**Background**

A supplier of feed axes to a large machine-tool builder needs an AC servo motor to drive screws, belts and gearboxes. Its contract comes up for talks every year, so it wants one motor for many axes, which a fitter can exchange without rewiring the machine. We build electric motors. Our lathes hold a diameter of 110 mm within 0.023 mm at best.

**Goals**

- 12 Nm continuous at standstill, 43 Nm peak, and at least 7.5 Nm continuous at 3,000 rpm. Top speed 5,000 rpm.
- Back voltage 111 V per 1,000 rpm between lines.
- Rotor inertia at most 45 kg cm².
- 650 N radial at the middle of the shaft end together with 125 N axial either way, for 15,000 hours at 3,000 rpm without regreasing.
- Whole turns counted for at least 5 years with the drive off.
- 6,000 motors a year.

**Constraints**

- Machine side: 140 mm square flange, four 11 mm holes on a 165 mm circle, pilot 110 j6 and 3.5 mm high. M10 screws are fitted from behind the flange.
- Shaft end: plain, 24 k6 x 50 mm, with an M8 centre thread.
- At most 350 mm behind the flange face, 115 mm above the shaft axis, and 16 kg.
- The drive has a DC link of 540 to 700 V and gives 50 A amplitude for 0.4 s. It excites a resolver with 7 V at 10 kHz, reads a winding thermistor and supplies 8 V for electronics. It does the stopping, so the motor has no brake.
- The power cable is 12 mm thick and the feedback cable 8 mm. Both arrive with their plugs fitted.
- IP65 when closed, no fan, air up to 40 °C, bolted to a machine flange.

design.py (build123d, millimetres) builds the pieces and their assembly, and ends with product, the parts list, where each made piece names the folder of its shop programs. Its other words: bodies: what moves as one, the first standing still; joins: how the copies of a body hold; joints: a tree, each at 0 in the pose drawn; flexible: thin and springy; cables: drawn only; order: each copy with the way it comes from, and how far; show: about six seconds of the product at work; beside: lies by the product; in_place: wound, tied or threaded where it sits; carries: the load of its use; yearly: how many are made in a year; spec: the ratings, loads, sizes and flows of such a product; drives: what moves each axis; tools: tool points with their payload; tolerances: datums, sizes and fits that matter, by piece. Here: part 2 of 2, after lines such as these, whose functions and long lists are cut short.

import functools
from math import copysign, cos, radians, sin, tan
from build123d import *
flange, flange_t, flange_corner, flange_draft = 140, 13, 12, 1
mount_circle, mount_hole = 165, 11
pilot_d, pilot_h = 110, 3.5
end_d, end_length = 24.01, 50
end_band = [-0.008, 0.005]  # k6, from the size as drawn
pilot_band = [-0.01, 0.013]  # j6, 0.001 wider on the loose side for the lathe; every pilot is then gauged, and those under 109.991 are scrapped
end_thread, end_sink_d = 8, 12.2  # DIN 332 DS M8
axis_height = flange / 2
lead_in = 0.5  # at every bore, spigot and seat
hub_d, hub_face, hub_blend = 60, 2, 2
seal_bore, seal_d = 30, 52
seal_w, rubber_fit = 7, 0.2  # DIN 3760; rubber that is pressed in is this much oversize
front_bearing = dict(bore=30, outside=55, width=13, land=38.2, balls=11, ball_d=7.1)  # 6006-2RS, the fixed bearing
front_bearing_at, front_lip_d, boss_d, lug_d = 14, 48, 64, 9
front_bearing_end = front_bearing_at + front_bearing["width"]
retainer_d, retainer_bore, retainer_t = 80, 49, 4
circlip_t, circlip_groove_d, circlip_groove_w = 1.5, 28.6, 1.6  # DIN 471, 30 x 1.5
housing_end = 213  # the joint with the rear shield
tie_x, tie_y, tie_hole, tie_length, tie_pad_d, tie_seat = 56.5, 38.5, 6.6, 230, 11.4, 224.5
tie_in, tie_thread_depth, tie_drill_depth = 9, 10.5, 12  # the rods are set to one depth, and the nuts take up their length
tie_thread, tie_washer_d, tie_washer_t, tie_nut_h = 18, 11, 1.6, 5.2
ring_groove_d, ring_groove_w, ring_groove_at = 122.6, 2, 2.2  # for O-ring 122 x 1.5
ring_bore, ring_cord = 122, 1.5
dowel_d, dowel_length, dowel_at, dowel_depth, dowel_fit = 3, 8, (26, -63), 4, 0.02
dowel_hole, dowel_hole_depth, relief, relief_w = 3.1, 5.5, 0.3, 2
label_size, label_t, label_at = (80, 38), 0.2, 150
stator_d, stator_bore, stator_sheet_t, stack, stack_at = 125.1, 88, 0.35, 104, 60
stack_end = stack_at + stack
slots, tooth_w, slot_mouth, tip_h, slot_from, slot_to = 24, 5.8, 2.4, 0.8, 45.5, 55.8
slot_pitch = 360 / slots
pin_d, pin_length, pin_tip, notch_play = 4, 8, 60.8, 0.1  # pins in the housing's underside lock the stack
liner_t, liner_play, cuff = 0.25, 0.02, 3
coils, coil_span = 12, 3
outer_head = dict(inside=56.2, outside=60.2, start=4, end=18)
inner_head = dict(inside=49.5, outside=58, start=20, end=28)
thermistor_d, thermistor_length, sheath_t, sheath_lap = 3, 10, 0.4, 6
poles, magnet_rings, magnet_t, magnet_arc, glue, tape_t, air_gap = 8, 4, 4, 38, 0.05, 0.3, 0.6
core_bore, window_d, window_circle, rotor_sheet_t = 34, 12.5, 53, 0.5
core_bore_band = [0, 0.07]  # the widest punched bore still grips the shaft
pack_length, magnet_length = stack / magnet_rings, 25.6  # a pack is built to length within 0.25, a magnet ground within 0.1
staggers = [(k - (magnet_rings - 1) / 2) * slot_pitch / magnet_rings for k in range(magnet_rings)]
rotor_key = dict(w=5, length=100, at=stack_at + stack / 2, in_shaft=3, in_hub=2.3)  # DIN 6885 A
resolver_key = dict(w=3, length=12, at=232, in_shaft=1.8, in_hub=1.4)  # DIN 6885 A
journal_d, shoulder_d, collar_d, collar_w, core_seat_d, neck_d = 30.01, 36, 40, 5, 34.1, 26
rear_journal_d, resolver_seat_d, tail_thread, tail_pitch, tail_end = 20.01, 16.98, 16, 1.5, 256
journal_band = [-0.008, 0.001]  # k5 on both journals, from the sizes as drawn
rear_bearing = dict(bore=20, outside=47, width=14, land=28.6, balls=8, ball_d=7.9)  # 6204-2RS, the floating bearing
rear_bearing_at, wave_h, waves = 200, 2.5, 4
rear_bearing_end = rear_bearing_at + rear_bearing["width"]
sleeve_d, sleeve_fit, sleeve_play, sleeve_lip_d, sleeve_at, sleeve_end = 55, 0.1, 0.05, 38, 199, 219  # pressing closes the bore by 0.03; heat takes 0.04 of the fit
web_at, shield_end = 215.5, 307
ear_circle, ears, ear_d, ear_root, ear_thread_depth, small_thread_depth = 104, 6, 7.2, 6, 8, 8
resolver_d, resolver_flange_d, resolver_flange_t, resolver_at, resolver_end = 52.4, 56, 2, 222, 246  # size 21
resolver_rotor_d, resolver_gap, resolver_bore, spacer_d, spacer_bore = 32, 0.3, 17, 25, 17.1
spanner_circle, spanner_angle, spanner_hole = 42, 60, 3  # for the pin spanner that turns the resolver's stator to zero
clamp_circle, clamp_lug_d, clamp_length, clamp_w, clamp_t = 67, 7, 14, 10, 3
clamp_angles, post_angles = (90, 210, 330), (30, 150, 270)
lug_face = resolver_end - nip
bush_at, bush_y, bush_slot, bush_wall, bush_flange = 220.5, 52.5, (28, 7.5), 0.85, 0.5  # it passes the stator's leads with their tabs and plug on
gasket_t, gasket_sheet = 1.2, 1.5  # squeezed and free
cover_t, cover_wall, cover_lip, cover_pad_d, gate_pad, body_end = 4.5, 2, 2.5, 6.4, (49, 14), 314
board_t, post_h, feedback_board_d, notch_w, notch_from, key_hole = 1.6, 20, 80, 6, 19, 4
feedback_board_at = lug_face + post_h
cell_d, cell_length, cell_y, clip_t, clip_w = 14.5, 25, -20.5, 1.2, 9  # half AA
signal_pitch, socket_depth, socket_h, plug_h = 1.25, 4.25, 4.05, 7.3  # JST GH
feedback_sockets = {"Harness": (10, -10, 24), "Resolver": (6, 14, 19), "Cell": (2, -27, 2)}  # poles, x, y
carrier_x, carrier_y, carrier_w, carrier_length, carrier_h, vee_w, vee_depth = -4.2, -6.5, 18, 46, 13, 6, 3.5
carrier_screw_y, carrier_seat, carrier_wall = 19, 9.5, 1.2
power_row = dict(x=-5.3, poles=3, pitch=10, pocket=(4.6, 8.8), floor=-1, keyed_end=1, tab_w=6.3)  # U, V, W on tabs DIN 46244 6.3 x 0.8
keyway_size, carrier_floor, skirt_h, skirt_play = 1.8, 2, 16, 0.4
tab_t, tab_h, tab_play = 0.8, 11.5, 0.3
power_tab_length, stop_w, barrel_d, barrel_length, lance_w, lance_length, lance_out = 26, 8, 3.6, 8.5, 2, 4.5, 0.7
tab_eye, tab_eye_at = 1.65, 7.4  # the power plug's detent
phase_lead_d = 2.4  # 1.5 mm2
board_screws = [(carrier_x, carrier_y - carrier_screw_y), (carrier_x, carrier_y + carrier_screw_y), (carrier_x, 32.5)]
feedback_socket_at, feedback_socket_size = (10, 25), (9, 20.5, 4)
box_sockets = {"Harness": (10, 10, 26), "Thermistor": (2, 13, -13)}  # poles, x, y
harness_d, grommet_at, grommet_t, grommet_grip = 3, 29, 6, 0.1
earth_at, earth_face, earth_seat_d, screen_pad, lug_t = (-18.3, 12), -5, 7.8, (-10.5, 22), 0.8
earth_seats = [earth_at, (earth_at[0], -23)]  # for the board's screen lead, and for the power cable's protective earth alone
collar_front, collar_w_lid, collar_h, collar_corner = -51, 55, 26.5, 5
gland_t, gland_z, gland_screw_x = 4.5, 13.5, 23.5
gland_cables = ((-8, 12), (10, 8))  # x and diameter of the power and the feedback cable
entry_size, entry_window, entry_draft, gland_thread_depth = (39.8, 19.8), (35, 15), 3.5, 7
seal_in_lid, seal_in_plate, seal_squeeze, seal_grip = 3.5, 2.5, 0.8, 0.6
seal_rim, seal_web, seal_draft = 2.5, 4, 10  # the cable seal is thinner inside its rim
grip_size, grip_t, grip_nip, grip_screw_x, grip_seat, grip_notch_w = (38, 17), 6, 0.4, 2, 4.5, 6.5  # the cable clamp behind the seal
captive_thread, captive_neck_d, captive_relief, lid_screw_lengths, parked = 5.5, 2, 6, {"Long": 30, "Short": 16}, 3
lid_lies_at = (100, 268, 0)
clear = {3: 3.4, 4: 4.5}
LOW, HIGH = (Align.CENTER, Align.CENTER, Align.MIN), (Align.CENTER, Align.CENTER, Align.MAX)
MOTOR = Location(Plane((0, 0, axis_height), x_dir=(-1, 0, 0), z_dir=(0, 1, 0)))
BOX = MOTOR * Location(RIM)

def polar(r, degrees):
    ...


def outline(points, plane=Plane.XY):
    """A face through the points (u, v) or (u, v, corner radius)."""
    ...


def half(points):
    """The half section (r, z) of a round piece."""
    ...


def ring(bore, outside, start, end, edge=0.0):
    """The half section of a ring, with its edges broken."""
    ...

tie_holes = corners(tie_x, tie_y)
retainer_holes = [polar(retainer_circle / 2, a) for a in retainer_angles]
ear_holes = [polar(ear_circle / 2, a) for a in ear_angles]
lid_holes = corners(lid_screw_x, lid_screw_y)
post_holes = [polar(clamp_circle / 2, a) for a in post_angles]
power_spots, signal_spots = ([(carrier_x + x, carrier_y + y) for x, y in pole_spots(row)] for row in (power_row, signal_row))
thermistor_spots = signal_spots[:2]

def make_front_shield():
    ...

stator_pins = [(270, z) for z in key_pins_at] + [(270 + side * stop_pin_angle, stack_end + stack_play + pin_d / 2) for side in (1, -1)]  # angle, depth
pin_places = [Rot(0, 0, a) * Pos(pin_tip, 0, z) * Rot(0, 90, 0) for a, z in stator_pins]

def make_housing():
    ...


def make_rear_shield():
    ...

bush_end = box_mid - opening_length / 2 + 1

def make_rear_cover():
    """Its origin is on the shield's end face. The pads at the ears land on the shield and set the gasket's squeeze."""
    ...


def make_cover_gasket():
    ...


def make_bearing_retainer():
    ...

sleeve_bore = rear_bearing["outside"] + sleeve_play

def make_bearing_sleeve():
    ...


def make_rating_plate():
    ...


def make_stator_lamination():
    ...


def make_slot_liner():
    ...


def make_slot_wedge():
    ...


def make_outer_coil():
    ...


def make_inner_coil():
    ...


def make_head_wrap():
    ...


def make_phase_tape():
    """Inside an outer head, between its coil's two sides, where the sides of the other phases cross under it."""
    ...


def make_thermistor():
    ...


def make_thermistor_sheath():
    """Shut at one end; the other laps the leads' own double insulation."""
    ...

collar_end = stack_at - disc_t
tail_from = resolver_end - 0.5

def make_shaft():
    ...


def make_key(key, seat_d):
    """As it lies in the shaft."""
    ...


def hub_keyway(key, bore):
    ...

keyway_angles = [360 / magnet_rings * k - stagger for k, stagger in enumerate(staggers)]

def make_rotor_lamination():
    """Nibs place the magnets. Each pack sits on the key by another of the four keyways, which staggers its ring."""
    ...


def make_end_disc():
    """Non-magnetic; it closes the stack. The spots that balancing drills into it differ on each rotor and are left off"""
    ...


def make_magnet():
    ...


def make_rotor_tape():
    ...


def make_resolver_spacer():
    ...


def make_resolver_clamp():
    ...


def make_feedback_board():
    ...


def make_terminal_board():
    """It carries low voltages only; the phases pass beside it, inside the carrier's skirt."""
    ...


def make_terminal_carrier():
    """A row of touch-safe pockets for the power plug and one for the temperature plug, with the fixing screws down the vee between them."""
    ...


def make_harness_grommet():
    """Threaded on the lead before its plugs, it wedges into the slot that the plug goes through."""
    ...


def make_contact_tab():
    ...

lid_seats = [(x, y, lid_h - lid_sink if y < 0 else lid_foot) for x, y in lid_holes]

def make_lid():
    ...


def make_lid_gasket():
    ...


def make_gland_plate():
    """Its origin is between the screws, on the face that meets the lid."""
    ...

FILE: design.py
def cable_half(size, grip):
    """The upper half of an oval round the two cables, each groove smaller than its cable by grip."""
    with BuildSketch() as face:
        SlotOverall(*size)
        Rectangle(2 * size[0], size[1], align=(Align.CENTER, Align.MAX), mode=Mode.SUBTRACT)
        for x, d in gland_cables:
            with Locations((x, 0)):
                Circle((d - grip) / 2, mode=Mode.SUBTRACT)
    return face.sketch


cable_seal_size, cable_seal_t = [size + 2 * rubber_fit for size in entry_size], seal_in_lid + seal_in_plate + seal_squeeze


def seal_relief():
    """The hollow in each face of the cable seal, which takes up the squeezed rubber."""
    with BuildPart() as relief:
        with BuildSketch(Plane.XY.offset(cable_seal_t / 2)):
            SlotOverall(*[size - 2 * seal_rim for size in cable_seal_size])
        extrude(amount=(seal_web - cable_seal_t) / 2, taper=seal_draft)
        fillet(relief.edges().group_by(Axis.Z)[0], 0.5)
    return relief.part


def make_cable_seal():
    """One of two like halves of 60 Shore A, laid round the cables behind their plugs; the tapered pocket and the gland plate squeeze them shut."""
    relief = seal_relief()
    with BuildPart() as seal:
        extrude(cable_half(cable_seal_size, seal_grip), amount=cable_seal_t / 2, both=True)
        add(relief, mode=Mode.SUBTRACT)
        mirror(relief, Plane.XY, mode=Mode.SUBTRACT)
    return seal.part


def grip_face():
    with BuildSketch() as face:
        add(cable_half(grip_size, grip_nip))
        with Locations((grip_screw_x, grip_seat)):
            Rectangle(grip_notch_w, grip_size[1], align=(Align.CENTER, Align.MIN), mode=Mode.SUBTRACT)
        fillet([v for v in face.vertices() if v.Y < grip_seat + 0.1 or abs(v.X - grip_screw_x) < grip_notch_w], 0.4)
    return face.sketch


def grip_half(hole_d):
    """Two halves are screwed onto the cables' folded-back screens, about 1 apart. Shut in behind the seal, they take a pull, and bear on the lid's bare shoulder to earth the screens"""
    with BuildPart() as part:
        extrude(grip_face(), amount=grip_t / 2, both=True)
        with Locations(Pos(grip_screw_x, 0) * Rot(-90, 0, 0)):
            Cylinder(hole_d / 2, grip_seat, align=LOW, mode=Mode.SUBTRACT)
    return part.part


def make_cable_clamp():
    return grip_half(clear[3])


def make_cable_saddle():
    return grip_half(3)


# ---------------------------------------------------------------- bought parts

def cap_screw(d, length):
    """ISO 4762."""
    head, key = {3: (5.5, 2.5), 4: (7, 3)}[d]
    with BuildPart() as screw:
        revolve(half([(0, -length), (0.4 * d, -length), (d / 2, 0.1 * d - length), (d / 2, 0), (head / 2, 0), (head / 2, 0.9 * d), (0.45 * head, d), (0, d)]), Axis.Z)
        with BuildSketch(Plane.XY.offset(d)):
            RegularPolygon(key / 2, 6, major_radius=False)
        extrude(amount=-0.55 * d, mode=Mode.SUBTRACT)
    return screw.part


def captive_screw(length):
    """DIN 7964: a cap screw with a waisted shank."""
    with BuildPart() as screw:
        add(cap_screw(3, length))
        revolve(ring(captive_neck_d, 4, captive_thread - length, 0), Axis.Z, mode=Mode.SUBTRACT)
    return screw.part


def make_tie_rod():
    """Its origin is the end in the front shield; the other has a socket for the driver that sets it."""
    with BuildPart() as rod:
        Cylinder(3, tie_length, align=LOW)
        chamfer(rod.edges().filter_by(GeomType.CIRCLE), 0.6)
        with BuildSketch(Plane.XY.offset(tie_length)):
            RegularPolygon(1.5, 6, major_radius=False)
        extrude(amount=-3, mode=Mode.SUBTRACT)
    return rod.part


def make_tie_nut():
    """M6 on its captive washer."""
    top = tie_washer_t + tie_nut_h
    with BuildPart() as nut:
        with BuildSketch(Plane.XY.offset(tie_washer_t)):
            RegularPolygon(5, 6, major_radius=False)
        extrude(amount=tie_nut_h)
        revolve(half([(3, tie_washer_t), (5, tie_washer_t), (6, tie_washer_t + 0.6), (6, top - 0.6), (5, top), (3, top)]), Axis.Z, mode=Mode.INTERSECT)
        revolve(ring(6.4, tie_washer_d, 0, tie_washer_t), Axis.Z)
    return nut.part


def make_power_tab():
    """Crimped on its lead. Its stops bear under the carrier's floor and its lance springs out above it; a pick frees it."""
    blade, floor, end = power_row["tab_w"] / 2, power_row["floor"], tab_h - power_tab_length
    stop_at, lance_at = floor - carrier_floor - 0.1, floor + 0.1
    side = [(barrel_d / 2 - 0.1, end + barrel_length - 1), (barrel_d / 2 - 0.1, stop_at - 2), (stop_w / 2, stop_at - 1.5), (stop_w / 2, stop_at), (blade, stop_at), (blade, tab_h - 1), (blade - 0.8, tab_h)]
    with BuildPart() as tab:
        with BuildSketch(Plane.YZ):
            add(outline(side + [(-y, z) for y, z in reversed(side)]))
            with Locations((0, tab_eye_at)):
                Circle(tab_eye / 2, mode=Mode.SUBTRACT)
            with Locations((0, floor)):
                Rectangle(lance_w + 0.4, lance_length, align=(Align.CENTER, Align.MIN), mode=Mode.SUBTRACT)
        extrude(amount=tab_t / 2, both=True)
        root = floor + lance_length
        extrude(outline([(0, root), (tab_t / 2, root), (tab_t / 2 + lance_out, lance_at), (lance_out, lance_at)], Plane.XZ), amount=lance_w / 2, both=True)
        revolve(ring(phase_lead_d, barrel_d, end, end + barrel_length), Axis.Z)
    return tab.part


def make_inner_ring(bore, outside, width, land, balls, ball_d):
    """With its balls and their cage."""
    pitch_r = (bore + outside) / 4
    with BuildPart() as part:
        revolve(ring(bore, land, 0, width, 0.6), Axis.Z)
        revolve(ring(2 * pitch_r - 2.5, 2 * pitch_r + 2.5, width / 2 - 0.6, width / 2 + 0.6), Axis.Z)
        with Locations((0, 0, width / 2)), PolarLocations(pitch_r, balls):
            Sphere(ball_d / 2)
    return part.part


def make_outer_ring(bore, outside, width, land, balls, ball_d):
    """With the two seals that lie below its faces."""
    with BuildPart() as part:
        revolve(ring(bore + outside - land, outside, 0, width, 0.6), Axis.Z)
        for z in (0.6, width - 1.4):
            revolve(ring(land + 0.2, outside - 4, z, z + 0.8), Axis.Z)
        with Locations((0, 0, width / 2)):
            Torus((bore + outside) / 4, ball_d / 2 + 0.04, mode=Mode.SUBTRACT)
    return part.part


def make_shaft_seal():
    """DIN 3760 AS: the closed side faces out; the dust lip and the sprung lip run on the shaft."""
    r, out = seal_bore / 2, (seal_d + rubber_fit) / 2
    with BuildPart() as seal:
        revolve(half([(r, 0.3), (r + 0.8, 0), (r + 1.5, 0.5), (r + 2.1, 0, 0.3), (r + 2.8, 0), (r + 3.1, 0.3), (out - 2.2, 0.3), (out - 1.9, 0), (out - 0.3, 0), (out, 0.3), (out, seal_w - 0.6), (out - 0.4, seal_w), (out - 1.8, seal_w),
                      (out - 1.8, 2.2, 0.8), (r + 3, 2.2, 0.8), (r + 3, 6.2, 0.8), (r + 1, 6.2), (r - 0.1, 5), (r + 1, 2.2), (r, 1)]), Axis.Z)
    return seal.part


def make_circlip(groove_d):
    with BuildPart() as clip:
        with BuildSketch():
            with Locations((0, -0.7)):
                Circle(groove_d / 2 + 2.8)
            with Locations((-3.2, groove_d / 2 + 2), (3.2, groove_d / 2 + 2)):
                Circle(2.4)
                Circle(1, mode=Mode.SUBTRACT)
            Circle(groove_d / 2, mode=Mode.SUBTRACT)
            Rectangle(1.8, groove_d, align=(Align.CENTER, Align.MIN), mode=Mode.SUBTRACT)
        extrude(amount=circlip_t)
    return clip.part


def make_wave_washer():
    """It is slit, and springs out against the sleeve's bore, so that it can't drop out."""
    t, high, inside, outside, slit = 0.5, wave_h + 0.06, 20, sleeve_bore / 2, 3
    lift = lambda a: (high - t) * (1 - cos(radians(waves * a))) / 2
    flank = 180 / waves
    with BuildPart() as washer:
        for k in range(2 * waves):
            loft([outline([(inside, lift(a)), (outside, lift(a)), (outside, lift(a) + t), (inside, lift(a) + t)], Plane.XZ.rotated((0, 0, a))) for a in [min(max(flank * (k + step / 6), slit), 360 - slit) for step in range(7)]])
    return washer.part


def make_o_ring():
    with BuildPart() as o_ring:
        Torus((ring_bore + ring_cord) / 2, ring_cord / 2)
    return o_ring.part


def make_dowel(d=dowel_d, length=dowel_length):
    with BuildPart() as dowel:
        Cylinder(d / 2, length, align=LOW)
        chamfer(dowel.edges().filter_by(GeomType.CIRCLE), d / 10)
    return dowel.part


def make_resolver_stator():
    length, r, bore = resolver_end - resolver_at, resolver_d / 2, resolver_rotor_d / 2 + resolver_gap
    with BuildPart() as stator:
        revolve(half([(bore + 1, 0), (r - lead_in, 0), (r, lead_in), (r, length - resolver_flange_t), (resolver_flange_d / 2, length - resolver_flange_t), (resolver_flange_d / 2, length), (bore + 1, length), (bore, length - 2), (bore, 2)]), Axis.Z)
        with Locations((0, 0, length)), PolarLocations(spanner_circle / 2, 2, spanner_angle):
            Hole(spanner_hole / 2, spanner_hole)
    return stator.part


def make_resolver_rotor():
    with BuildPart() as rotor:
        revolve(ring(resolver_bore, resolver_rotor_d, 0, resolver_end - resolver_at, lead_in), Axis.Z)
        extrude(hub_keyway(resolver_key, resolver_bore), amount=resolver_end - resolver_at, mode=Mode.SUBTRACT)
    return rotor.part


def make_resolver_nut():
    """Thin nut M16 x 1.5: ISO 8675, the fine-pitch form of ISO 4035."""
    with BuildPart() as nut:
        with BuildSketch():
            RegularPolygon(12, 6, major_radius=False)
        extrude(amount=8)
        revolve(half([(tail_thread / 2, 0), (12, 0), (14, 1.2), (14, 6.8), (12, 8), (tail_thread / 2, 8)]), Axis.Z, mode=Mode.INTERSECT)
    return nut.part


def make_board_spacer():
    with BuildPart() as spacer:
        with BuildSketch():
            RegularPolygon(2.75, 6, major_radius=False)
        extrude(amount=post_h)
        Cylinder(1.5, 6, align=HIGH)
        with Locations((0, 0, post_h)):
            Cylinder(1.5, 8, align=HIGH, mode=Mode.SUBTRACT)
    return spacer.part


def socket(length, depth, height):
    """A shroud with a keyway in one wall."""
    with BuildPart() as shroud:
        Box(length, depth, height, align=LOW)
        with Locations((0, 0, 1)):
            Box(length - 1.4, depth - 1.4, height, align=LOW, mode=Mode.SUBTRACT)
            with Locations((0, depth / 2, 0)):
                Box(2, 2, height, align=LOW, mode=Mode.SUBTRACT)
    return shroud.part


def plug(length, depth, height, top):
    """The mate of socket(), a light push fit, with its key and a grip."""
    with BuildPart() as body:
        with Locations((0, 0, 1)):
            Box(length - 1.36, depth - 1.36, top - 1, align=LOW)
            with Locations((0, depth / 2 - 0.5, 0)):
                Box(1.9, 1, top - 1, align=LOW)
        with Locations((0, 0, top)):
            Box(length, depth, top - height - 0.5, align=HIGH)
    return body.part


def signal_size(count):
    return ((count - 1) * signal_pitch + 4.5, socket_depth, socket_h)


def make_cell():
    with BuildPart() as cell:
        Cylinder(cell_d / 2, cell_length)
        fillet(cell.edges().filter_by(GeomType.CIRCLE), 0.8)
    return cell.part


clip_reach, cell_up = cell_y + clamp_circle / 2, cell_d / 2 + clip_t


def make_cell_clip():
    """A P-clip; its origin is under its screw."""
    with BuildPart() as clip:
        with BuildSketch(Plane.YZ):
            with Locations((clip_reach, cell_up)):
                Circle(cell_up)
            with Locations((-4, 0)):
                Rectangle(clip_reach + 4, 2 * clip_t, align=Align.MIN)
            with Locations((clip_reach, cell_up)):
                Circle(cell_d / 2, mode=Mode.SUBTRACT)
        extrude(amount=clip_w / 2, both=True)
        Hole(clear[3] / 2)
    return clip.part


lug_sleeve_d, lug_reach, washer_t = 5, 15, 0.5


def make_earth_lug():
    with BuildPart() as lug:
        with BuildSketch():
            Circle(3.7)
            Rectangle(4, 7, align=(Align.CENTER, Align.MAX))
            Circle(2.15, mode=Mode.SUBTRACT)
        extrude(amount=lug_t)
        with Locations(Pos(0, -6, lug_sleeve_d / 2) * Rot(90, 0, 0)):
            Cylinder(lug_sleeve_d / 2, lug_reach - 6, align=LOW)
    return lug.part


def serrated_washer(bore, outside):
    """As it lies under the tightened screw."""
    with BuildPart() as washer:
        revolve(ring(bore, outside, 0, washer_t), Axis.Z)
    return washer.part


def make_lead_bush():
    with BuildPart() as bush:
        with BuildSketch():
            SlotOverall(*[size + rubber_fit for size in bush_slot])
        extrude(amount=bush_end - bush_at)
        with BuildSketch():
            SlotOverall(*[size + 2 * bush_flange for size in bush_slot])
        extrude(amount=-1)
        with BuildSketch():
            SlotOverall(*[size - 2 * bush_wall for size in bush_slot])
        extrude(amount=bush_end - bush_at, both=True, mode=Mode.SUBTRACT)
    return bush.part


# ---------------------------------------------------------------- places

def at(z, x=0.0, y=0.0, turn=0.0):
    return MOTOR * Pos(x, y, z) * Rot(0, 0, turn)


def point(frame, *p):
    return [round(v, 2) for v in (frame * Pos(*p)).position]


def way(frame, *v):
    return [round(c, 3) for c in (frame * Pos(*v)).position - frame.position]


def copies(name, count, first=1):
    return [f"{name}-{k}" for k in range(first, first + count)]


FLIP = Rot(180, 0, 0)
LID = Pos(*lid_lies_at)
GLAND = LID * Pos(0, collar_front, gland_z) * Rot(90, 0, 0)
GRIP = GLAND * Pos(0, 0, -seal_in_lid - grip_t / 2)
board_face = feedback_board_at + board_t
slot_angles = [slot_pitch * (k + 0.5) for k in range(slots)]
coil_angles = slot_angles[::2]
thermistor_angle, inner_head_r = coil_angles[1] + coil_span * slot_pitch / 2, (inner_head["inside"] + inner_head["outside"]) / 2
head_end = stack_end + inner_head["end"]
feedback_places = {name: at(board_face, x, y, 90 * (name == "Cell")) for name, (count, x, y) in feedback_sockets.items()}
box_places = {name: BOX * Pos(x, y, -board_t) * Rot(0, 0, 90 * (name == "Harness")) * FLIP for name, (count, x, y) in box_sockets.items()}
SENSOR = at(head_end + thermistor_d / 2 + sheath_t, *polar(inner_head_r, thermistor_angle), thermistor_angle)
magnet_places = [(stack_at + (k + 0.5) * pack_length, 360 / poles * (pole + 0.5) + stagger) for k, stagger in enumerate(staggers) for pole in range(poles)]  # depth, angle

FRONT, REAR, UP, DOWN = [0, -1, 0], [0, 1, 0], [0, 0, 1], [0, 0, -1]


def put(names, side=None, travel=None):
    step = {"put": [names] if isinstance(names, str) else names}
    return step | ({"from": side, "travel": travel} if side else {})


def fit(d, z, size):
    """The band of the round face of diameter d at depth z, named on its skin between the keyways."""
    return {"at": [*[round(c, 3) for c in polar(d / 2, 45)], z], "size": size}


def stacked(sheets):
    return [put(sheets[0]), *[put(sheet, REAR, 1) for sheet in sheets[1:]]]


pack_sheets = round(pack_length / rotor_sheet_t)
stator_sheets, rotor_sheets = copies("Stator lamination", round(stack / stator_sheet_t)), copies("Rotor lamination", magnet_rings * pack_sheets)
rotor_packs = [rotor_sheets[k * pack_sheets:(k + 1) * pack_sheets] for k in range(magnet_rings)]
mid_sheet = stator_sheets[len(stator_sheets) // 2]
magnets = copies("Magnet", poles * magnet_rings)
outer_coils, inner_coils = copies("Outer coil", coils // 2), copies("Inner coil", coils // 2)
liners, wedges = copies("Slot liner", slots), copies("Slot wedge", slots)
power_tabs, signal_tabs = copies("Power tab", len(power_spots)), copies("Contact tab", len(thermistor_spots))


def stop(frame, place, heading):
    return ["frame", point(frame, *place), way(frame, *heading)]


def round_stop(r, angle, z, turning):
    """A point of a lead that runs round the shaft."""
    return stop(MOTOR, (*polar(r, angle), z), (*polar(turning, angle + 90), 0))


def coil_end(k, side, heading):
    """Where a wire leaves (heading 1) or enters (-1) the rear head of coil k, at its start (side 0) or finish (1); an outer coil's wire passes outside the inner heads."""
    angle = coil_angles[0] + 2 * slot_pitch * k + (2, coil_span * slot_pitch - 2)[side]
    r, depths = (inner_head_r, [head_end]) if k % 2 else (inner_head["outside"] + phase_lead_d / 2, [stack_end + outer_head["end"], head_end])
    return angle, [stop(MOTOR, (*polar(r, angle), z), (0, 0, heading)) for z in depths[::heading]]


def link(first, first_side, second, second_side, finish):
    (a, start), (b, end), z = coil_end(first, first_side, 1), coil_end(second, second_side, -1), head_end + 6 + 2 * (first % 3)
    return {"d": 1.6, "finish": finish, "through": [*start, round_stop(link_r, (a + b) / 2, z, 1), *end]}


def slack(plug_at, r, hand, sag):
    """Three quarters of a turn under a plug of the terminal board, so that the board lifts out of the box to be unplugged."""
    x, y, z = plug_at
    turn = [stop(BOX, (x + hand * r * (cos(radians(a)) - 1), y + r * (1 + sin(radians(a))), z - r - sag * (1 - a / 270)), (-hand * sin(radians(a)), cos(radians(a)), 0)) for a in range(0, 271, 90)]
    return [*turn, stop(BOX, plug_at, (0, 0, 1))]


def phase_lead(phase, finish):
    """Through the bush, and in a bow along the box's floor, long enough for its tab to be snapped into the carrier above the rim."""
    angle, start = coil_end(first_coil + phase, 0, 1)
    (x, y), across, lane = power_spots[-1 - phase], lead_xs[phase], lead_lanes[phase]
    end = tab_h - power_tab_length
    low = end - lead_bend
    round_way = [round_stop(link_r + 1 - 4 * phase, a, head_end + 13, -1) for a in range(round(angle) - 15, 112 - 3 * phase, -20)]
    bow = [stop(BOX, (lane, y - lead_bend, low), (0, 1, 0)), stop(BOX, (lane - lead_bend, y, low), (-1, 0, 0)), stop(BOX, (x + lead_bend, y, low), (-1, 0, 0))]
    return {"d": phase_lead_d, "finish": finish, "through": [*start, *round_way, *through_bush(across), *bow, stop(BOX, (x, y, end), (0, 0, 1))]}


def through_bush(x):
    """The way through the lead bush, at x in the box's frame."""
    return [stop(MOTOR, (-x, bush_y, z), (0, 0, 1)) for z in (bush_at - 3, bush_end)]


link_r, first_coil, harness_loop = 54, 4, 10.5
lead_xs, lead_lanes, lead_bend, thermistor_lead_x = (9, 6, 3), (16, 10.5, 5.5), 7.4, -9
phase_colours = ("#1a1a1a plastic", "#6b4226 plastic", "#8a8d91 plastic")
plug_top, plug_under = board_face + plug_h, -board_t - plug_h
harness_x, harness_y = feedback_sockets["Harness"][1:]
lead_x = notch_from + notch_w / 2 + 0.5

product = {
    "name": "AC servo motor, 140 mm flange",
    "yearly": 6000,
    "pieces": {
        "Front shield": {"folder": "front_shield", "material": "aluminium A380", "finish": "aluminium"},
        "Housing": {"folder": "housing", "material": "aluminium 6063-T6", "finish": "black paint"},
        "Rear shield": {"folder": "rear_shield", "material": "aluminium A380", "finish": "black paint"},
        "Rear cover": {"folder": "rear_cover", "material": "aluminium A380", "finish": "black paint"},
        "Cover gasket": {"folder": "cover_gasket", "material": "rubber FKM", "finish": "black rubber"},
        "Bearing retainer": {"folder": "bearing_retainer", "material": "mild steel S235", "finish": "zinc steel"},
        "Bearing sleeve": {"folder": "bearing_sleeve", "material": "free-cutting steel 11SMnPb30", "finish": "steel"},
        "Rating plate": {"folder": "rating_plate", "material": "PET", "finish": "#c8cacc plastic"},
        "Stator lamination": {"folder": "stator_lamination", "material": "electrical steel M270-35A", "finish": "steel"},
        "Slot liner": {"folder": "slot_liner", "material": "PET and aramid laminate, class F", "finish": "#efe6cf plastic", "flexible": True},
        "Slot wedge": {"folder": "slot_wedge", "material": "PET and aramid laminate, class F", "finish": "#efe6cf plastic", "flexible": True},
        "Shaft": {"folder": "shaft", "material": "steel C45", "finish": "steel", "threads": [{"male": True, "d": tail_thread, "pitch": tail_pitch, "from": [0, 0, tail_from], "to": [0, 0, tail_end]}]},
        "Rotor lamination": {"folder": "rotor_lamination", "material": "electrical steel M400-50A", "finish": "steel"},
        "End disc": {"folder": "end_disc", "material": "stainless steel 304", "finish": "stainless steel"},
        "Resolver spacer": {"folder": "resolver_spacer", "material": "free-cutting steel 11SMnPb30", "finish": "steel"},
        "Resolver clamp": {"folder": "resolver_clamp", "material": "mild steel S235", "finish": "zinc steel"},
        "Feedback board": {"folder": "feedback_board", "material": "FR4", "finish": "#2f8a4a plastic"},
        "Terminal board": {"folder": "terminal_board", "material": "FR4", "finish": "#4f9a5c plastic"},
        "Terminal carrier": {"folder": "terminal_carrier", "material": "PBT-GF30 V0", "finish": "black plastic"},
        "Contact tab": {"folder": "contact_tab", "material": "brass C260", "finish": "tin"},
        "Harness grommet": {"folder": "harness_grommet", "material": "rubber FKM", "finish": "black rubber"},
        "Lid": {"folder": "lid", "material": "aluminium A380", "finish": "black paint"},
        "Lid gasket": {"folder": "lid_gasket", "material": "rubber FKM", "finish": "black rubber"},
        "Gland plate": {"folder": "gland_plate", "material": "aluminium A380", "finish": "black paint"},
        "Cable seal": {"folder": "cable_seal", "material": "rubber FKM", "finish": "black rubber"},
        "Cable clamp": {"folder": "cable_clamp", "material": "sintered steel", "finish": "zinc steel"},
        "Cable saddle": {"folder": "cable_saddle", "material": "sintered steel", "finish": "zinc steel"},
        # Only the wire is bought; the maker winds each coil and draws it into its slots
        "Outer coil": {"bought": "enamelled copper winding wire 2 x 0.85 mm, class F, 24 turns, varnished", "material": "copper", "finish": "copper", "grams": 90},
        "Inner coil": {"bought": "enamelled copper winding wire 2 x 0.85 mm, class F, 24 turns with long heads, varnished", "material": "copper", "finish": "copper", "grams": 96},
        "Head wrap": {"bought": "polyimide and glass insulating tape, class H, 0.15 x 18, two layers", "finish": "#d9a441 plastic", "grams": 3},
        "Phase tape": {"bought": "aramid and polyester insulating tape, class F, 0.3 x 18, adhesive", "finish": "#efe6cf plastic", "grams": 0.2},
        "Thermistor": {"bought": "winding thermistor, NTC 30 k, to 200 C, with double-insulated leads tested at 4 kV", "finish": "white plastic", "grams": 1},
        "Thermistor sheath": {"bought": "two-layer polyimide end cap, 0.4 wall, class H, reinforced insulation tested at 4 kV", "finish": "#d9a441 plastic", "grams": 0.2},
        "Magnet": {"bought": "NdFeB arc magnet N35UH, R43.1 x R39.1 x 38 deg x 25.6, nickel plated", "material": "neodymium", "finish": "nickel", "grams": 21},
        "Rotor tape": {"bought": "glass-fibre banding tape with epoxy resin, 0.15 x 20, two layers", "finish": "#d9cf9a plastic", "grams": 16},
        "Front inner ring": {"bought": "ball bearing 6006-2RS C3, 30 x 55 x 13, FKM seals, polyurea grease to 160 C", "material": "bearing steel 100Cr6", "finish": "steel", "grams": 58},
        "Front outer ring": {"bought": "ball bearing 6006-2RS C3, 30 x 55 x 13, FKM seals, polyurea grease to 160 C", "material": "bearing steel 100Cr6", "finish": "steel", "grams": 58},
        "Rear inner ring": {"bought": "ball bearing 6204-2RS C3, 20 x 47 x 14, FKM seals, polyurea grease to 160 C", "material": "bearing steel 100Cr6", "finish": "steel", "grams": 53},
        "Rear outer ring": {"bought": "ball bearing 6204-2RS C3, 20 x 47 x 14, FKM seals, polyurea grease to 160 C", "material": "bearing steel 100Cr6", "finish": "steel", "grams": 55},
        "Shaft seal": {"bought": "radial shaft seal DIN 3760 AS 30 x 52 x 7, FKM", "material": "rubber FKM", "finish": "#5a2a22 rubber", "grams": 16},
        "Circlip": {"bought": "circlip DIN 471 30 x 1.5", "material": "spring steel", "finish": "blackened steel", "grams": 3, "flexible": True},
        **{name: {"bought": f"parallel key DIN 6885 A {key['w']} x {key['w']} x {key['length']}", "material": "steel C45", "finish": "steel", "grams": grams}
           for name, key, grams in (("Rotor key", rotor_key, 19), ("Resolver key", resolver_key, 1))},
        "Wave washer": {"bought": f"slit bearing preload wave washer that clings in a 47 bore, 40 inside, 0.5 thick, {waves} waves, free height 3.7, 100 N at {wave_h}", "material": "spring steel", "finish": "blackened steel", "grams": 2, "flexible": True},
        "O-ring": {"bought": f"ORING {ring_bore}x{ring_cord}", "material": "rubber FKM"},
        "Dowel": {"bought": f"ISO2338 {dowel_d}x{dowel_length}"},
        "Stator pin": {"bought": f"ISO2338 {pin_d}x{pin_length}"},
        "Tie rod": {"bought": f"double-end stud M6 x {tie_length} with a hexagon socket, class 8.8", "material": "bolt steel 23MnB4", "finish": "blackened steel", "grams": 50,
                    "threads": [{"male": True, "d": 6, "pitch": 1, "from": [0, 0, z], "to": [0, 0, z + tie_thread]} for z in (0, tie_length - tie_thread)]},
        "Tie nut": {"bought": "hexagon nut M6 with captive washer, class 8", "material": "cold-heading steel C10C", "finish": "blackened steel", "grams": 3,
                    "threads": [{"male": False, "d": 6, "pitch": 1, "from": [0, 0, tie_washer_t], "to": [0, 0, tie_washer_t + tie_nut_h]}]},
        "Retainer screw": {"bought": "ISO4762 M4x16"},
        "Cover screw": {"bought": "ISO4762 M4x12"},
        "Earth screw": {"bought": "ISO4762 M4x8"},
        "Earth washer": {"bought": "serrated safety washer S4, 4.3 x 7 x 0.5", "material": "spring steel", "finish": "zinc steel", "grams": 0.1},
        "Lid washer": {"bought": "serrated safety washer S3, 3.2 x 5.5 x 0.5", "material": "spring steel", "finish": "blackened steel", "grams": 0.06},
        "Small screw": {"bought": "ISO4762 M3x8"},
        "Clip screw": {"bought": "ISO4762 M3x10"},
        "Clamp screw": {"bought": "ISO4762 M3x10", "finish": "zinc steel"},
        "Carrier screw": {"bought": "ISO4762 M3x16", "finish": "zinc steel"},
        "Gland screw": {"bought": "ISO4762 M3x10", "finish": "blackened steel"},
        **{f"{name} lid screw": {"bought": f"captive socket screw DIN 7964, M3 x {length}", "material": "bolt steel 23MnB4", "finish": "blackened steel", "grams": 1,
                                 "threads": [{"male": True, "d": 3, "pitch": 0.5, "from": [0, 0, captive_thread - length], "to": [0, 0, -length]}]} for name, length in lid_screw_lengths.items()},
        "Resolver stator": {"bought": "frameless resolver, size 21, 4 pole pairs, 7 V 10 kHz", "finish": "steel", "grams": 170},
        "Resolver rotor": {"bought": "frameless resolver, size 21, 4 pole pairs, 7 V 10 kHz", "finish": "copper", "grams": 85},
        "Resolver nut": {"bought": f"ISO4035 M{tail_thread}x{tail_pitch}"},
        "Board spacer": {"bought": f"hexagon spacer M3 x {post_h}, male and female", "material": "brass", "finish": "brass", "grams": 4,
                         "threads": [{"male": True, "d": 3, "pitch": 0.5, "from": [0, 0, 0], "to": [0, 0, -6]}, {"male": False, "d": 3, "pitch": 0.5, "from": [0, 0, post_h], "to": [0, 0, post_h - 8]}]},
        "Backup cell": {"bought": "high-temperature primary lithium cell TLH-5902, half AA, 3.6 V 0.9 Ah, -55 to 125 C, with leads", "finish": "#6a3d9a plastic", "grams": 10},
        "Cell clip": {"bought": "heat-stabilised nylon P-clip 14, to 125 C", "material": "PA6", "finish": "white plastic", "grams": 1},
        "Earth lug": {"bought": "insulated ring terminal M4, 1.5 to 2.5 mm2", "material": "copper", "finish": "#c9c62a plastic", "grams": 1},
        "Lead bush": {"bought": "oval silicone cable bush for a slot 28 x 7.5", "material": "silicone", "finish": "black rubber", "grams": 0.6},
        "Feedback socket": {"bought": "keyed board socket, 2 x 6 poles, 2.54 mm, surface mount", "finish": "black plastic", "grams": 1},
        "Power tab": {"bought": "high-current crimp tab 6.3 x 0.8 with locking lance, copper alloy, silvered, for 1.5 to 4 mm2, 40 A, 60 A for 10 s", "material": "copper", "finish": "tin", "grams": 1, "flexible": True},
        **{f"{name} {kind}": {"bought": f"JST GH {kind}, {count} poles, latching", "finish": "#ece6d6 plastic", "grams": 0.3}
           for name, (count, x, y) in (feedback_sockets | box_sockets).items() for kind in ("socket", "plug")},
    },
    "bodies": {"frame": ["Housing-1"],
               "rotor": ["Shaft-1", *rotor_sheets, *copies("End disc", 2), *magnets, "Rotor tape-1", "Front inner ring-1", "Rear inner ring-1", "Circlip-1", "Rotor key-1", "Resolver key-1", "Resolver spacer-1", "Resolver rotor-1", "Resolver nut-1"]},
    "joints": [{"name": "shaft", "type": "hinge", "on": "frame", "moves": "rotor", "at": [0, 0, axis_height], "axis": [0, 1, 0]}],
    "drives": [{"joint": "shaft", "by": [mid_sheet, rotor_sheets[len(rotor_sheets) // 2]], "rated": 12, "peak": 43, "speed": 30000, "brake": False}],
    # The payload is the radial load of 650 N at the middle of the shaft end
    "tools": [{"on": "Shaft-1", "at": [0, -end_length / 2, axis_height], "payload_kg": 65}],

    "joins": [
        *[[a, b, "weld"] for a, b in zip(stator_sheets, stator_sheets[1:])],  # laser seams down the four grooves
        *[[a, b, "weld"] for pack in rotor_packs for a, b in zip(pack, pack[1:])],  # and down the nibs of each rotor pack
        # Shrunk in with retaining compound, which keeps its hold when heat opens the fit; the four pins back it up
        *[[name, "Housing-1", "press"] for name in stator_sheets[round(relief_w / stator_sheet_t):]],
        *[[name, "Shaft-1", "press"] for name in rotor_sheets + copies("End disc", 2) + ["Front inner ring-1", "Rear inner ring-1", "Rotor key-1", "Resolver key-1"]],
        *[[name, mid_sheet, "glue"] for name in liners],
        *[[name, liners[2 * k], "glue"] for k, name in enumerate(n for pair in zip(outer_coils, inner_coils) for n in pair)],
        *[[name, rotor_packs[k // poles][pack_sheets // 2], "glue"] for k, name in enumerate(magnets)],
        *[[name, "Rotor tape-1", "glue"] for name in magnets],
        *[[wedge, liner, "glue"] for wedge, liner in zip(wedges, liners)],
        *[[name, "Outer coil-1", "glue"] for name in copies("Head wrap", 2)],
        *[[name, outer_coils[k % len(outer_coils)], "glue"] for k, name in enumerate(copies("Phase tape", coils))],
        ["End disc-1", rotor_sheets[0], "glue"], ["End disc-2", rotor_sheets[-1], "glue"],
        *[[name, "Housing-1", "press"] for name in copies("Stator pin", len(stator_pins))],  # with sealant
        ["Thermistor-1", "Thermistor sheath-1", "glue"], ["Thermistor sheath-1", "Inner coil-1", "glue"], ["Rating plate-1", "Housing-1", "glue"],
        ["Shaft seal-1", "Front shield-1", "press"], ["Bearing sleeve-1", "Rear shield-1", "press"],
        ["Dowel-1", "Front shield-1", "press"], ["Dowel-2", "Rear shield-1", "press"],
        *[[name, "Rear shield-1", "press"] for name in ["Lead bush-1", "Harness grommet-1"]],
        ["Backup cell-1", "Cell clip-1", "clamp"],
        *[[name, "Terminal board-1", "solder"] for name in signal_tabs + ["Feedback socket-1", "Harness socket-2", "Thermistor socket-1"]],
        *[[name, "Terminal carrier-1", "snap"] for name in power_tabs],
        *[[f"{name} socket-1", "Feedback board-1", "solder"] for name in feedback_sockets],
        *[[f"{name} plug-{k}", f"{name} socket-{k}", "press"] for name, k in (("Harness", 1), ("Harness", 2), ("Resolver", 1), ("Cell", 1), ("Thermistor", 1))],
        ["Lid gasket-1", "Lid-1", "glue"],
        # Thread locker
        ["Resolver nut-1", "Shaft-1", "glue"], *[[name, "Front shield-1", "glue"] for name in copies("Retainer screw", 3) + copies("Tie rod", 4)],
        *[[name, "Rear shield-1", "glue"] for name in copies("Small screw", 3) + copies("Board spacer", 3)],
    ],
    # Supply, all from the drive in its cabinet, whose two cables end on the terminal carrier, the front earth screw and the feedback socket:
    # - power: three phases from a DC link of 540 to 700 V, amplitude 11 A at standstill, 50 A (35 A rms) for 0.4 s; power plug -> tabs U, V, W -> crimped 1.5 mm2 leads -> four coils in series -> star point
    # - earth: the power cable's ring terminal -> its own M4 screw on bare metal of the rear shield, in no plug; bare joint faces bond housing, flange and cover, serrated washers the lid and the gland plate
    # - screens: both outer screens -> cable clamp -> lid; the feedback pairs' screens -> poles 11 and 12 -> terminal board -> green and yellow lead -> lug under the rear earth screw
    # - thermistor: temperature plug -> tabs T1, T2 -> terminal board -> thermistor plug -> double-insulated pair; the drive's temperature input reads it and must be set to trip at 145 C
    # - feedback, 8 V 60 mA: feedback socket -> ten-core harness -> feedback board (5 V regulator, data memory, turn counter, and a P82B96 that drives the data bus at 8 V through up to 20 m of cable)
    # - resolver, 7 V 10 kHz 50 mA, single-ended or push-pull: excitation, sine and cosine pass through the harness and the feedback board to its six-core lead
    # - backup, 3.6 V 12 uA: cell -> cell plug -> resistor and diode -> turn counter
    # There is no brake, fan or stop button: the drive stops the motor and removes its torque. The fuses and the overcurrent trip are in the drive.
    # The power and the temperature plug are the maker's own, 9 thick and 21 high, and pass the cable entry end first. Their insulated noses and key fill the pockets less 0.2;
    # flag receptacles lead the cores out sideways, and the heads end 1 under the closed lid, which keeps them in.
    "cables": [
        *[phase_lead(phase, finish) for phase, finish in enumerate(phase_colours)],
        *[link(k, 1, k + 3, 0, phase_colours[(k - first_coil) % 3]) for k in range(first_coil, first_coil + coils - 3)],
        *[link(k, 1, k + 1, 1, "#2a4fa0 plastic") for k in (first_coil + coils - 3, first_coil + coils - 2)],  # star point
        {"d": 1.5, "finish": "#c0281e plastic", "through": [
            *[stop(SENSOR, (0, thermistor_length / 2 + y, 0), (0, 1, 0)) for y in (0, sheath_lap)], stop(MOTOR, (-thermistor_lead_x - 3, bush_y + 2, head_end + 11), (0, 0, 1)), *through_bush(thermistor_lead_x),
            stop(BOX, (-3, -31, -16), (1, 0, 0)), stop(BOX, (7, -30, -15), (1, 0.3, 0)), *slack((*box_sockets["Thermistor"][1:], plug_under), 5.2, 1, 2)]},
        {"d": 2.6, "finish": "#b5c42a plastic", "through": [
            stop(BOX, (earth_at[0], earth_at[1] - lug_reach, earth_face + lug_sleeve_d / 2), (0, -1, 0)), stop(BOX, (earth_at[0], -11.5, -11), (0, 0, -1)), stop(BOX, (-16.5, -3, -19.5), (0.3, 1, 0)),
            stop(BOX, (-11.5, 13, -19.5), (0.15, 1, 0)), stop(BOX, (*screen_pad, -10.5), (0, 0, 1)), stop(BOX, (*screen_pad, -board_t), (0, 0, 1))]},
        {"d": harness_d, "finish": "#8a8d91 plastic", "through": [
            stop(BOX, (*box_sockets["Harness"][1:], plug_under), (0, 0, -1)), stop(BOX, (*box_sockets["Harness"][1:], -grommet_at - 3), (0, 0, -1)),
            *[stop(MOTOR, (harness_x + harness_loop * (1 + cos(radians(a))), harness_y + harness_loop * (sin(radians(a)) - 1), plug_top + harness_loop + 4 * (450 - a) / 270), (*polar(1, a + 90), 0)) for a in range(180, 451, 90)],
            stop(MOTOR, (harness_x, harness_y, plug_top), (0, 0, -1))]},
        {"d": 2.5, "finish": "black rubber", "through": [
            stop(MOTOR, (lead_x, 0, resolver_end), (0, 0, 1)), stop(MOTOR, (lead_x, 0, plug_top), (0, 0, 1)), stop(MOTOR, (18.25, 9.5, plug_top + 10.5), (-0.4, 0.9, 0)), stop(MOTOR, (*feedback_sockets["Resolver"][1:], plug_top), (0, 0, -1))]},
        {"d": 1.5, "finish": "#c0281e plastic", "through": [
            stop(MOTOR, (-cell_length / 2, cell_y, board_face + cell_up), (-1, 0, 0)), stop(MOTOR, (-26, -7, plug_top + 8), (-0.2, 1, 0)), stop(MOTOR, (*feedback_sockets["Cell"][1:], plug_top), (0, 0, -1))]},
    ],
    "order": [
        {"group": "sensor", "steps": [put("Thermistor sheath-1"), put("Thermistor-1", way(SENSOR, 0, 1, 0), 20)]},
        {"group": "stator", "steps": [
            *stacked(stator_sheets),
            put(liners, REAR, stack + 10),
            {"put": outer_coils, "in_place": "wound"}, {"put": copies("Phase tape", coils), "in_place": "wound"}, {"put": inner_coils, "in_place": "wound"},
            put(wedges, REAR, stack + 40), {"put": copies("Head wrap", 2), "in_place": "wound"},
            put("@sensor", REAR, 10)]},
        {"group": "rear shield", "steps": [
            put("Rear shield-1"), put("Bearing sleeve-1", FRONT, 25), put("Wave washer-1", FRONT, 25), put(["Dowel-2", "Lead bush-1"], FRONT, 30), put("O-ring-2", FRONT, 20)]},
        # The leads go through the bush, with their tabs and plug on, while the bore is still open. Housing and rear shield stay together from here on, also for a change of bearings.
        {"group": "wound housing", "steps": [
            put("Housing-1"), put(copies("Stator pin", 2), DOWN, 15), put("@stator", REAR, 190),
            *[put(f"Stator pin-{k}", way(MOTOR, *polar(1, a), 0), 15) for k, (a, z) in enumerate(stator_pins[2:], 3)], put("Rating plate-1", [-1, 0, 0], 10),
            put("@rear shield", REAR, 65)]},
        *[{"group": f"rotor pack {k}", "steps": stacked(pack)} for k, pack in enumerate(rotor_packs, 1)],
        {"group": "rotor", "steps": [
            put("Shaft-1"), put("End disc-1", REAR, 205), put("Rotor key-1", way(MOTOR, 1, 0, 0), 10),
            *[put(f"@rotor pack {k + 1}", REAR, 200 - k * pack_length) for k in range(magnet_rings)], put("End disc-2", REAR, 100),
            *[put(name, way(MOTOR, *polar(1, angle), 0), 15) for name, (z, angle) in zip(magnets, magnet_places)],
            {"put": ["Rotor tape-1"], "in_place": "wound"},
            put(["Rear inner ring-1", "Rear outer ring-1"], REAR, 60), put("Resolver spacer-1", REAR, 45), put("Resolver key-1", way(MOTOR, 1, 0, 0), 10)]},
        {"group": "feedback board", "steps": [
            put("Feedback board-1"), put([f"{name} socket-1" for name in feedback_sockets], REAR, 10)]},
        {"group": "cell", "steps": [put("Cell clip-1"), put("Backup cell-1", [1, 0, 0], 20)]},
        {"group": "terminal board", "steps": [
            put("Terminal board-1"), put(["Feedback socket-1", *signal_tabs], UP, 15), put(["Harness socket-2", "Thermistor socket-1"], DOWN, 15)]},
        {"group": "cable clamp", "steps": [put("Cable saddle-1"), put("Cable clamp-1", UP, 10), put("Clamp screw-1", UP, 15)]},
        {"group": "lid", "steps": [
            put("Lid-1"), put("Lid gasket-1", DOWN, 10), put("@cable clamp", FRONT, 15), put("Cable seal-1", FRONT, 15), put("Cable seal-2", FRONT, 15), put("Gland plate-1", FRONT, 15),
            put(copies("Lid washer", 2, 5), FRONT, 10), put(copies("Gland screw", 2), FRONT, 15),
            put(copies("Lid washer", 4), UP, 25), put(copies("Long lid screw", 2) + copies("Short lid screw", 2), UP, 35)]},
        put("Front shield-1"),
        put(["Front inner ring-1", "Front outer ring-1"], REAR, 20), put("Bearing retainer-1", REAR, 10), put(copies("Retainer screw", 3), REAR, 20),
        put("Dowel-1", REAR, 20), put("O-ring-1", REAR, 25),
        put("@rotor", REAR, 90), {"put": ["Circlip-1"], "in_place": "opened"},  # a tube through the seal's bore backs the inner ring while it is pressed
        # The housing slides down the four tie rods. A mandrel, screwed onto the shaft's tail and running in the bearing sleeve's lip, holds the rotor against the magnets' pull.
        put(copies("Tie rod", 4), REAR, 20), put("@wound housing", REAR, 250), put(copies("Tie nut", 4), REAR, 90),
        put("Shaft seal-1", FRONT, 65),
        # The test stand reads the resolver at its own plug while a pin spanner turns its stator to zero; then the clamps are tightened and the board goes on.
        put(["Resolver stator-1", "Resolver rotor-1"], REAR, 90), put("Resolver nut-1", REAR, 65),
        put(copies("Resolver clamp", 3), REAR, 65), put(copies("Small screw", 3), REAR, 70), put(copies("Board spacer", 3), REAR, 70),
        put("@feedback board", REAR, 45), put("@cell", REAR, 45), put([*copies("Small screw", 2, 4), "Clip screw-1"], REAR, 50),
        put([f"{name} plug-1" for name in feedback_sockets], REAR, 45), put("Harness grommet-1", UP, 35),
        # Board and carrier are held above the open box, on the leads' slack, while tabs and plugs are pushed in from below.
        {"group": "terminals", "steps": [
            put("@terminal board"), put("Terminal carrier-1", UP, 20), put(power_tabs, DOWN, 30), put(["Harness plug-2", "Thermistor plug-1"], DOWN, 15)]},
        put("@terminals", UP, 25), put([*copies("Carrier screw", 2), "Small screw-6"], UP, 25),
        put("Earth lug-1", UP, 20), put(copies("Earth washer", 2), UP, 20), put(copies("Earth screw", 2), UP, 30),
        put("Cover gasket-1", REAR, 10), put("Rear cover-1", REAR, 10), put(copies("Cover screw", ears), REAR, 15),
        put("@lid", UP, 150),
    ],
    "show": [{"move": {"shaft": 90}, "seconds": 1}, {"move": {"shaft": -180}, "seconds": 1.2}, {"move": {"shaft": 1080}, "seconds": 2.4, "steady": True}, {"move": {"shaft": 720}, "seconds": 1.4}],
    "beside": ["Lid-1"],
    "carries": [{"on": ["Shaft-1"], "newtons": 650}],
    "tolerances": {
        "Front shield": {"features": [fit(pilot_d, -pilot_h / 2, pilot_band)]},
        "Shaft": {"features": [fit(end_d, -end_length / 2, end_band), fit(journal_d, (front_bearing_at + front_bearing_end) / 2, journal_band),
                               fit(core_seat_d, stack_at + stack / 2, "h6"), fit(rear_journal_d, (rear_bearing_at + rear_bearing_end) / 2, journal_band)]},
        "Rotor lamination": {"features": [fit(core_bore, rotor_sheet_t / 2, core_bore_band)]},
        "Bearing sleeve": {"features": [fit(sleeve_d + sleeve_fit, (sleeve_at + sleeve_end) / 2, "h6")]},
    },
    "spec": {"grams": 14000, "mates": [["Front shield-1", f"PCD {mount_circle}"], ["Shaft-1", f"M{end_thread}"]],
             "loads": [{"joint": "shaft", "newton_metres": 43}, {"on": "Shaft-1", "newtons": 125, "way": REAR, "at": [0, -end_length, axis_height]}]},
}

if __name__ == "__main__":
    stator_lamination, rotor_lamination, liner, wedge, magnet = make_stator_lamination(), make_rotor_lamination(), make_slot_liner(), make_slot_wedge(), make_magnet()
    outer_coil, inner_coil, end_disc, clamp, tab = make_outer_coil(), make_inner_coil(), make_end_disc(), make_resolver_clamp(), make_contact_tab()
    o_ring, dowel, board_spacer, small_screw, phase_tape = make_o_ring(), make_dowel(), make_board_spacer(), cap_screw(3, 8), make_phase_tape()
    tie_rod, tie_nut, power_tab, cable_seal, lid_washer = make_tie_rod(), make_tie_nut(), make_power_tab(), make_cable_seal(), serrated_washer(3.2, 5.5)
    earth_stacks = [BOX * Pos(*p, earth_face + under) for p, under in zip(earth_seats, (lug_t, 0))]
    ring_at = ring_groove_at + ring_groove_w / 2
    assembly = Compound(children=[
        MOTOR * make_front_shield(),  # Front shield-1
        MOTOR * make_housing(),  # Housing-1
        MOTOR * make_rear_shield(),  # Rear shield-1
        at(shield_end) * make_rear_cover(),  # Rear cover-1
        at(shield_end - (gasket_sheet - gasket_t) / 2) * make_cover_gasket(),  # Cover gasket-1
        *[at(shield_end + gasket_t + cover_t, *p) * cap_screw(4, 12) for p in ear_holes],  # Cover screw
        *[at(flange_t - tie_in, *p) * tie_rod for p in tie_holes],  # Tie rod
        *[at(tie_seat, *p) * tie_nut for p in tie_holes],  # Tie nut
        *[at(z) * o_ring for z in (flange_t + ring_at, housing_end - ring_at)],  # O-ring
        *[at(z - dowel_depth, *dowel_at) * dowel for z in (flange_t, housing_end)],  # Dowel
        at(label_at, flange / 2) * Rot(0, 90, 0) * make_rating_plate(),  # Rating plate-1
        at(hub_face) * make_shaft_seal(),  # Shaft seal-1
        at(front_bearing_at) * make_inner_ring(**front_bearing),  # Front inner ring-1
        at(front_bearing_at) * make_outer_ring(**front_bearing),  # Front outer ring-1
        at(front_bearing_at - circlip_t) * make_circlip(circlip_groove_d),  # Circlip-1
        at(front_bearing_end) * make_bearing_retainer(),  # Bearing retainer-1
        *[at(front_bearing_end + retainer_t, *p) * cap_screw(4, 16) for p in retainer_holes],  # Retainer screw
        *[at(stack_at + k * stator_sheet_t) * stator_lamination for k in range(len(stator_sheets))],  # Stator lamination
        *[at(stack_at - cuff, turn=a) * liner for a in slot_angles],  # Slot liner
        *[at(stack_at - cuff, turn=a) * wedge for a in slot_angles],  # Slot wedge
        *[at(stack_at, turn=a) * outer_coil for a in coil_angles[::2]],  # Outer coil
        *[at(stack_at, turn=a) * inner_coil for a in coil_angles[1::2]],  # Inner coil
        *[place * make_head_wrap() for place in (at(stack_at) * FLIP, at(stack_end))],  # Head wrap
        *[MOTOR * place * make_dowel(pin_d, pin_length) for place in pin_places],  # Stator pin
        *[at(stack_end, turn=a) * phase_tape for a in coil_angles[::2]],  # Phase tape
        *[at(stack_at, turn=a + coil_span * slot_pitch) * FLIP * phase_tape for a in coil_angles[::2]],  # Phase tape
        SENSOR * make_thermistor(),  # Thermistor-1
        SENSOR * make_thermistor_sheath(),  # Thermistor sheath-1
        MOTOR * make_shaft(),  # Shaft-1
        MOTOR * make_key(rotor_key, core_seat_d),  # Rotor key-1
        MOTOR * make_key(resolver_key, resolver_seat_d),  # Resolver key-1
        *[at(stack_at + k * rotor_sheet_t, turn=-keyway_angles[k // pack_sheets]) * rotor_lamination for k in range(len(rotor_sheets))],  # Rotor lamination
        *[at(z) * end_disc for z in (collar_end, stack_end)],  # End disc
        *[at(z, turn=angle) * magnet for z, angle in magnet_places],  # Magnet
        at(stack_at) * make_rotor_tape(),  # Rotor tape-1
        at(rear_bearing_at) * make_inner_ring(**rear_bearing),  # Rear inner ring-1
        at(rear_bearing_at) * make_outer_ring(**rear_bearing),  # Rear outer ring-1
        MOTOR * make_bearing_sleeve(),  # Bearing sleeve-1
        at(rear_bearing_end - 0.03) * make_wave_washer(),  # Wave washer-1
        at(rear_bearing_end) * make_resolver_spacer(),  # Resolver spacer-1
        at(resolver_at) * make_resolver_rotor(),  # Resolver rotor-1
        at(resolver_at) * make_resolver_stator(),  # Resolver stator-1
        at(resolver_end) * make_resolver_nut(),  # Resolver nut-1
        *[at(resolver_end, *polar(clamp_circle / 2, a), a) * clamp for a in clamp_angles],  # Resolver clamp
        *[at(resolver_end + clamp_t, *polar(clamp_circle / 2, a)) * small_screw for a in clamp_angles],  # Small screw
        *[at(lug_face, *p) * board_spacer for p in post_holes],  # Board spacer
        at(feedback_board_at) * make_feedback_board(),  # Feedback board-1
        *[at(board_face, *p) * small_screw for p in post_holes[:2]],  # Small screw
        at(board_face, *post_holes[2]) * make_cell_clip(),  # Cell clip-1
        at(board_face + 2 * clip_t, *post_holes[2]) * cap_screw(3, 10),  # Clip screw-1
        at(board_face + cell_up, 0, cell_y) * Rot(0, 90, 0) * make_cell(),  # Backup cell-1
        *[place * socket(*signal_size(10)) for place in (feedback_places["Harness"], box_places["Harness"])],  # Harness socket
        *[place * plug(*signal_size(10), plug_h) for place in (feedback_places["Harness"], box_places["Harness"])],  # Harness plug
        feedback_places["Resolver"] * socket(*signal_size(6)),  # Resolver socket-1
        feedback_places["Resolver"] * plug(*signal_size(6), plug_h),  # Resolver plug-1
        feedback_places["Cell"] * socket(*signal_size(2)),  # Cell socket-1
        feedback_places["Cell"] * plug(*signal_size(2), plug_h),  # Cell plug-1
        at(bush_at, 0, bush_y) * make_lead_bush(),  # Lead bush-1
        BOX * Pos(*box_sockets["Harness"][1:], -grommet_at) * make_harness_grommet(),  # Harness grommet-1
        BOX * Pos(0, 0, -board_t) * make_terminal_board(),  # Terminal board-1
        BOX * Pos(carrier_x, carrier_y) * make_terminal_carrier(),  # Terminal carrier-1
        *[BOX * Pos(x - tab_t / 2, y) * Location(Plane.YZ) * tab for x, y in thermistor_spots],  # Contact tab
        *[BOX * Pos(*p) * power_tab for p in power_spots],  # Power tab
        *[BOX * Pos(*p, carrier_seat) * cap_screw(3, 16) for p in board_screws[:2]],  # Carrier screw
        BOX * Pos(*board_screws[2]) * small_screw,  # Small screw-6
        BOX * Pos(*feedback_socket_at) * Rot(0, 0, 90) * socket(feedback_socket_size[1], feedback_socket_size[0], feedback_socket_size[2]),  # Feedback socket-1
        box_places["Thermistor"] * socket(*signal_size(2)),  # Thermistor socket-1
        box_places["Thermistor"] * plug(*signal_size(2), plug_h),  # Thermistor plug-1
        BOX * Pos(*earth_at, earth_face) * make_earth_lug(),  # Earth lug-1
        *[place * serrated_washer(4.3, 7) for place in earth_stacks],  # Earth washer
        *[place * Pos(0, 0, washer_t) * cap_screw(4, 8) for place in earth_stacks],  # Earth screw
        LID * make_lid(),  # Lid-1
        LID * make_lid_gasket(),  # Lid gasket-1
        GRIP * make_cable_clamp(),  # Cable clamp-1
        GRIP * FLIP * make_cable_saddle(),  # Cable saddle-1
        GRIP * Pos(grip_screw_x, grip_seat) * Rot(-90, 0, 0) * cap_screw(3, 10),  # Clamp screw-1
        *[GLAND * Pos(0, 0, (seal_in_plate - seal_in_lid) / 2) * Rot(turn, 0, 0) * cable_seal for turn in (180, 0)],  # Cable seal
        GLAND * make_gland_plate(),  # Gland plate-1
        *[LID * Pos(*seat) * lid_washer for seat in lid_seats],  # Lid washer
        *[GLAND * Pos(x, 0, gland_t) * lid_washer for x in (-gland_screw_x, gland_screw_x)],  # Lid washer
        *[GLAND * Pos(x, 0, gland_t + washer_t) * cap_screw(3, 10) for x in (-gland_screw_x, gland_screw_x)],  # Gland screw
        *[LID * Pos(x, y, lid_screw_lengths["Long"] + parked) * captive_screw(lid_screw_lengths["Long"]) for x, y in lid_holes if y < 0],  # Long lid screw
        *[LID * Pos(x, y, lid_screw_lengths["Short"] + parked) * captive_screw(lid_screw_lengths["Short"]) for x, y in lid_holes if y > 0],  # Short lid screw
    ])
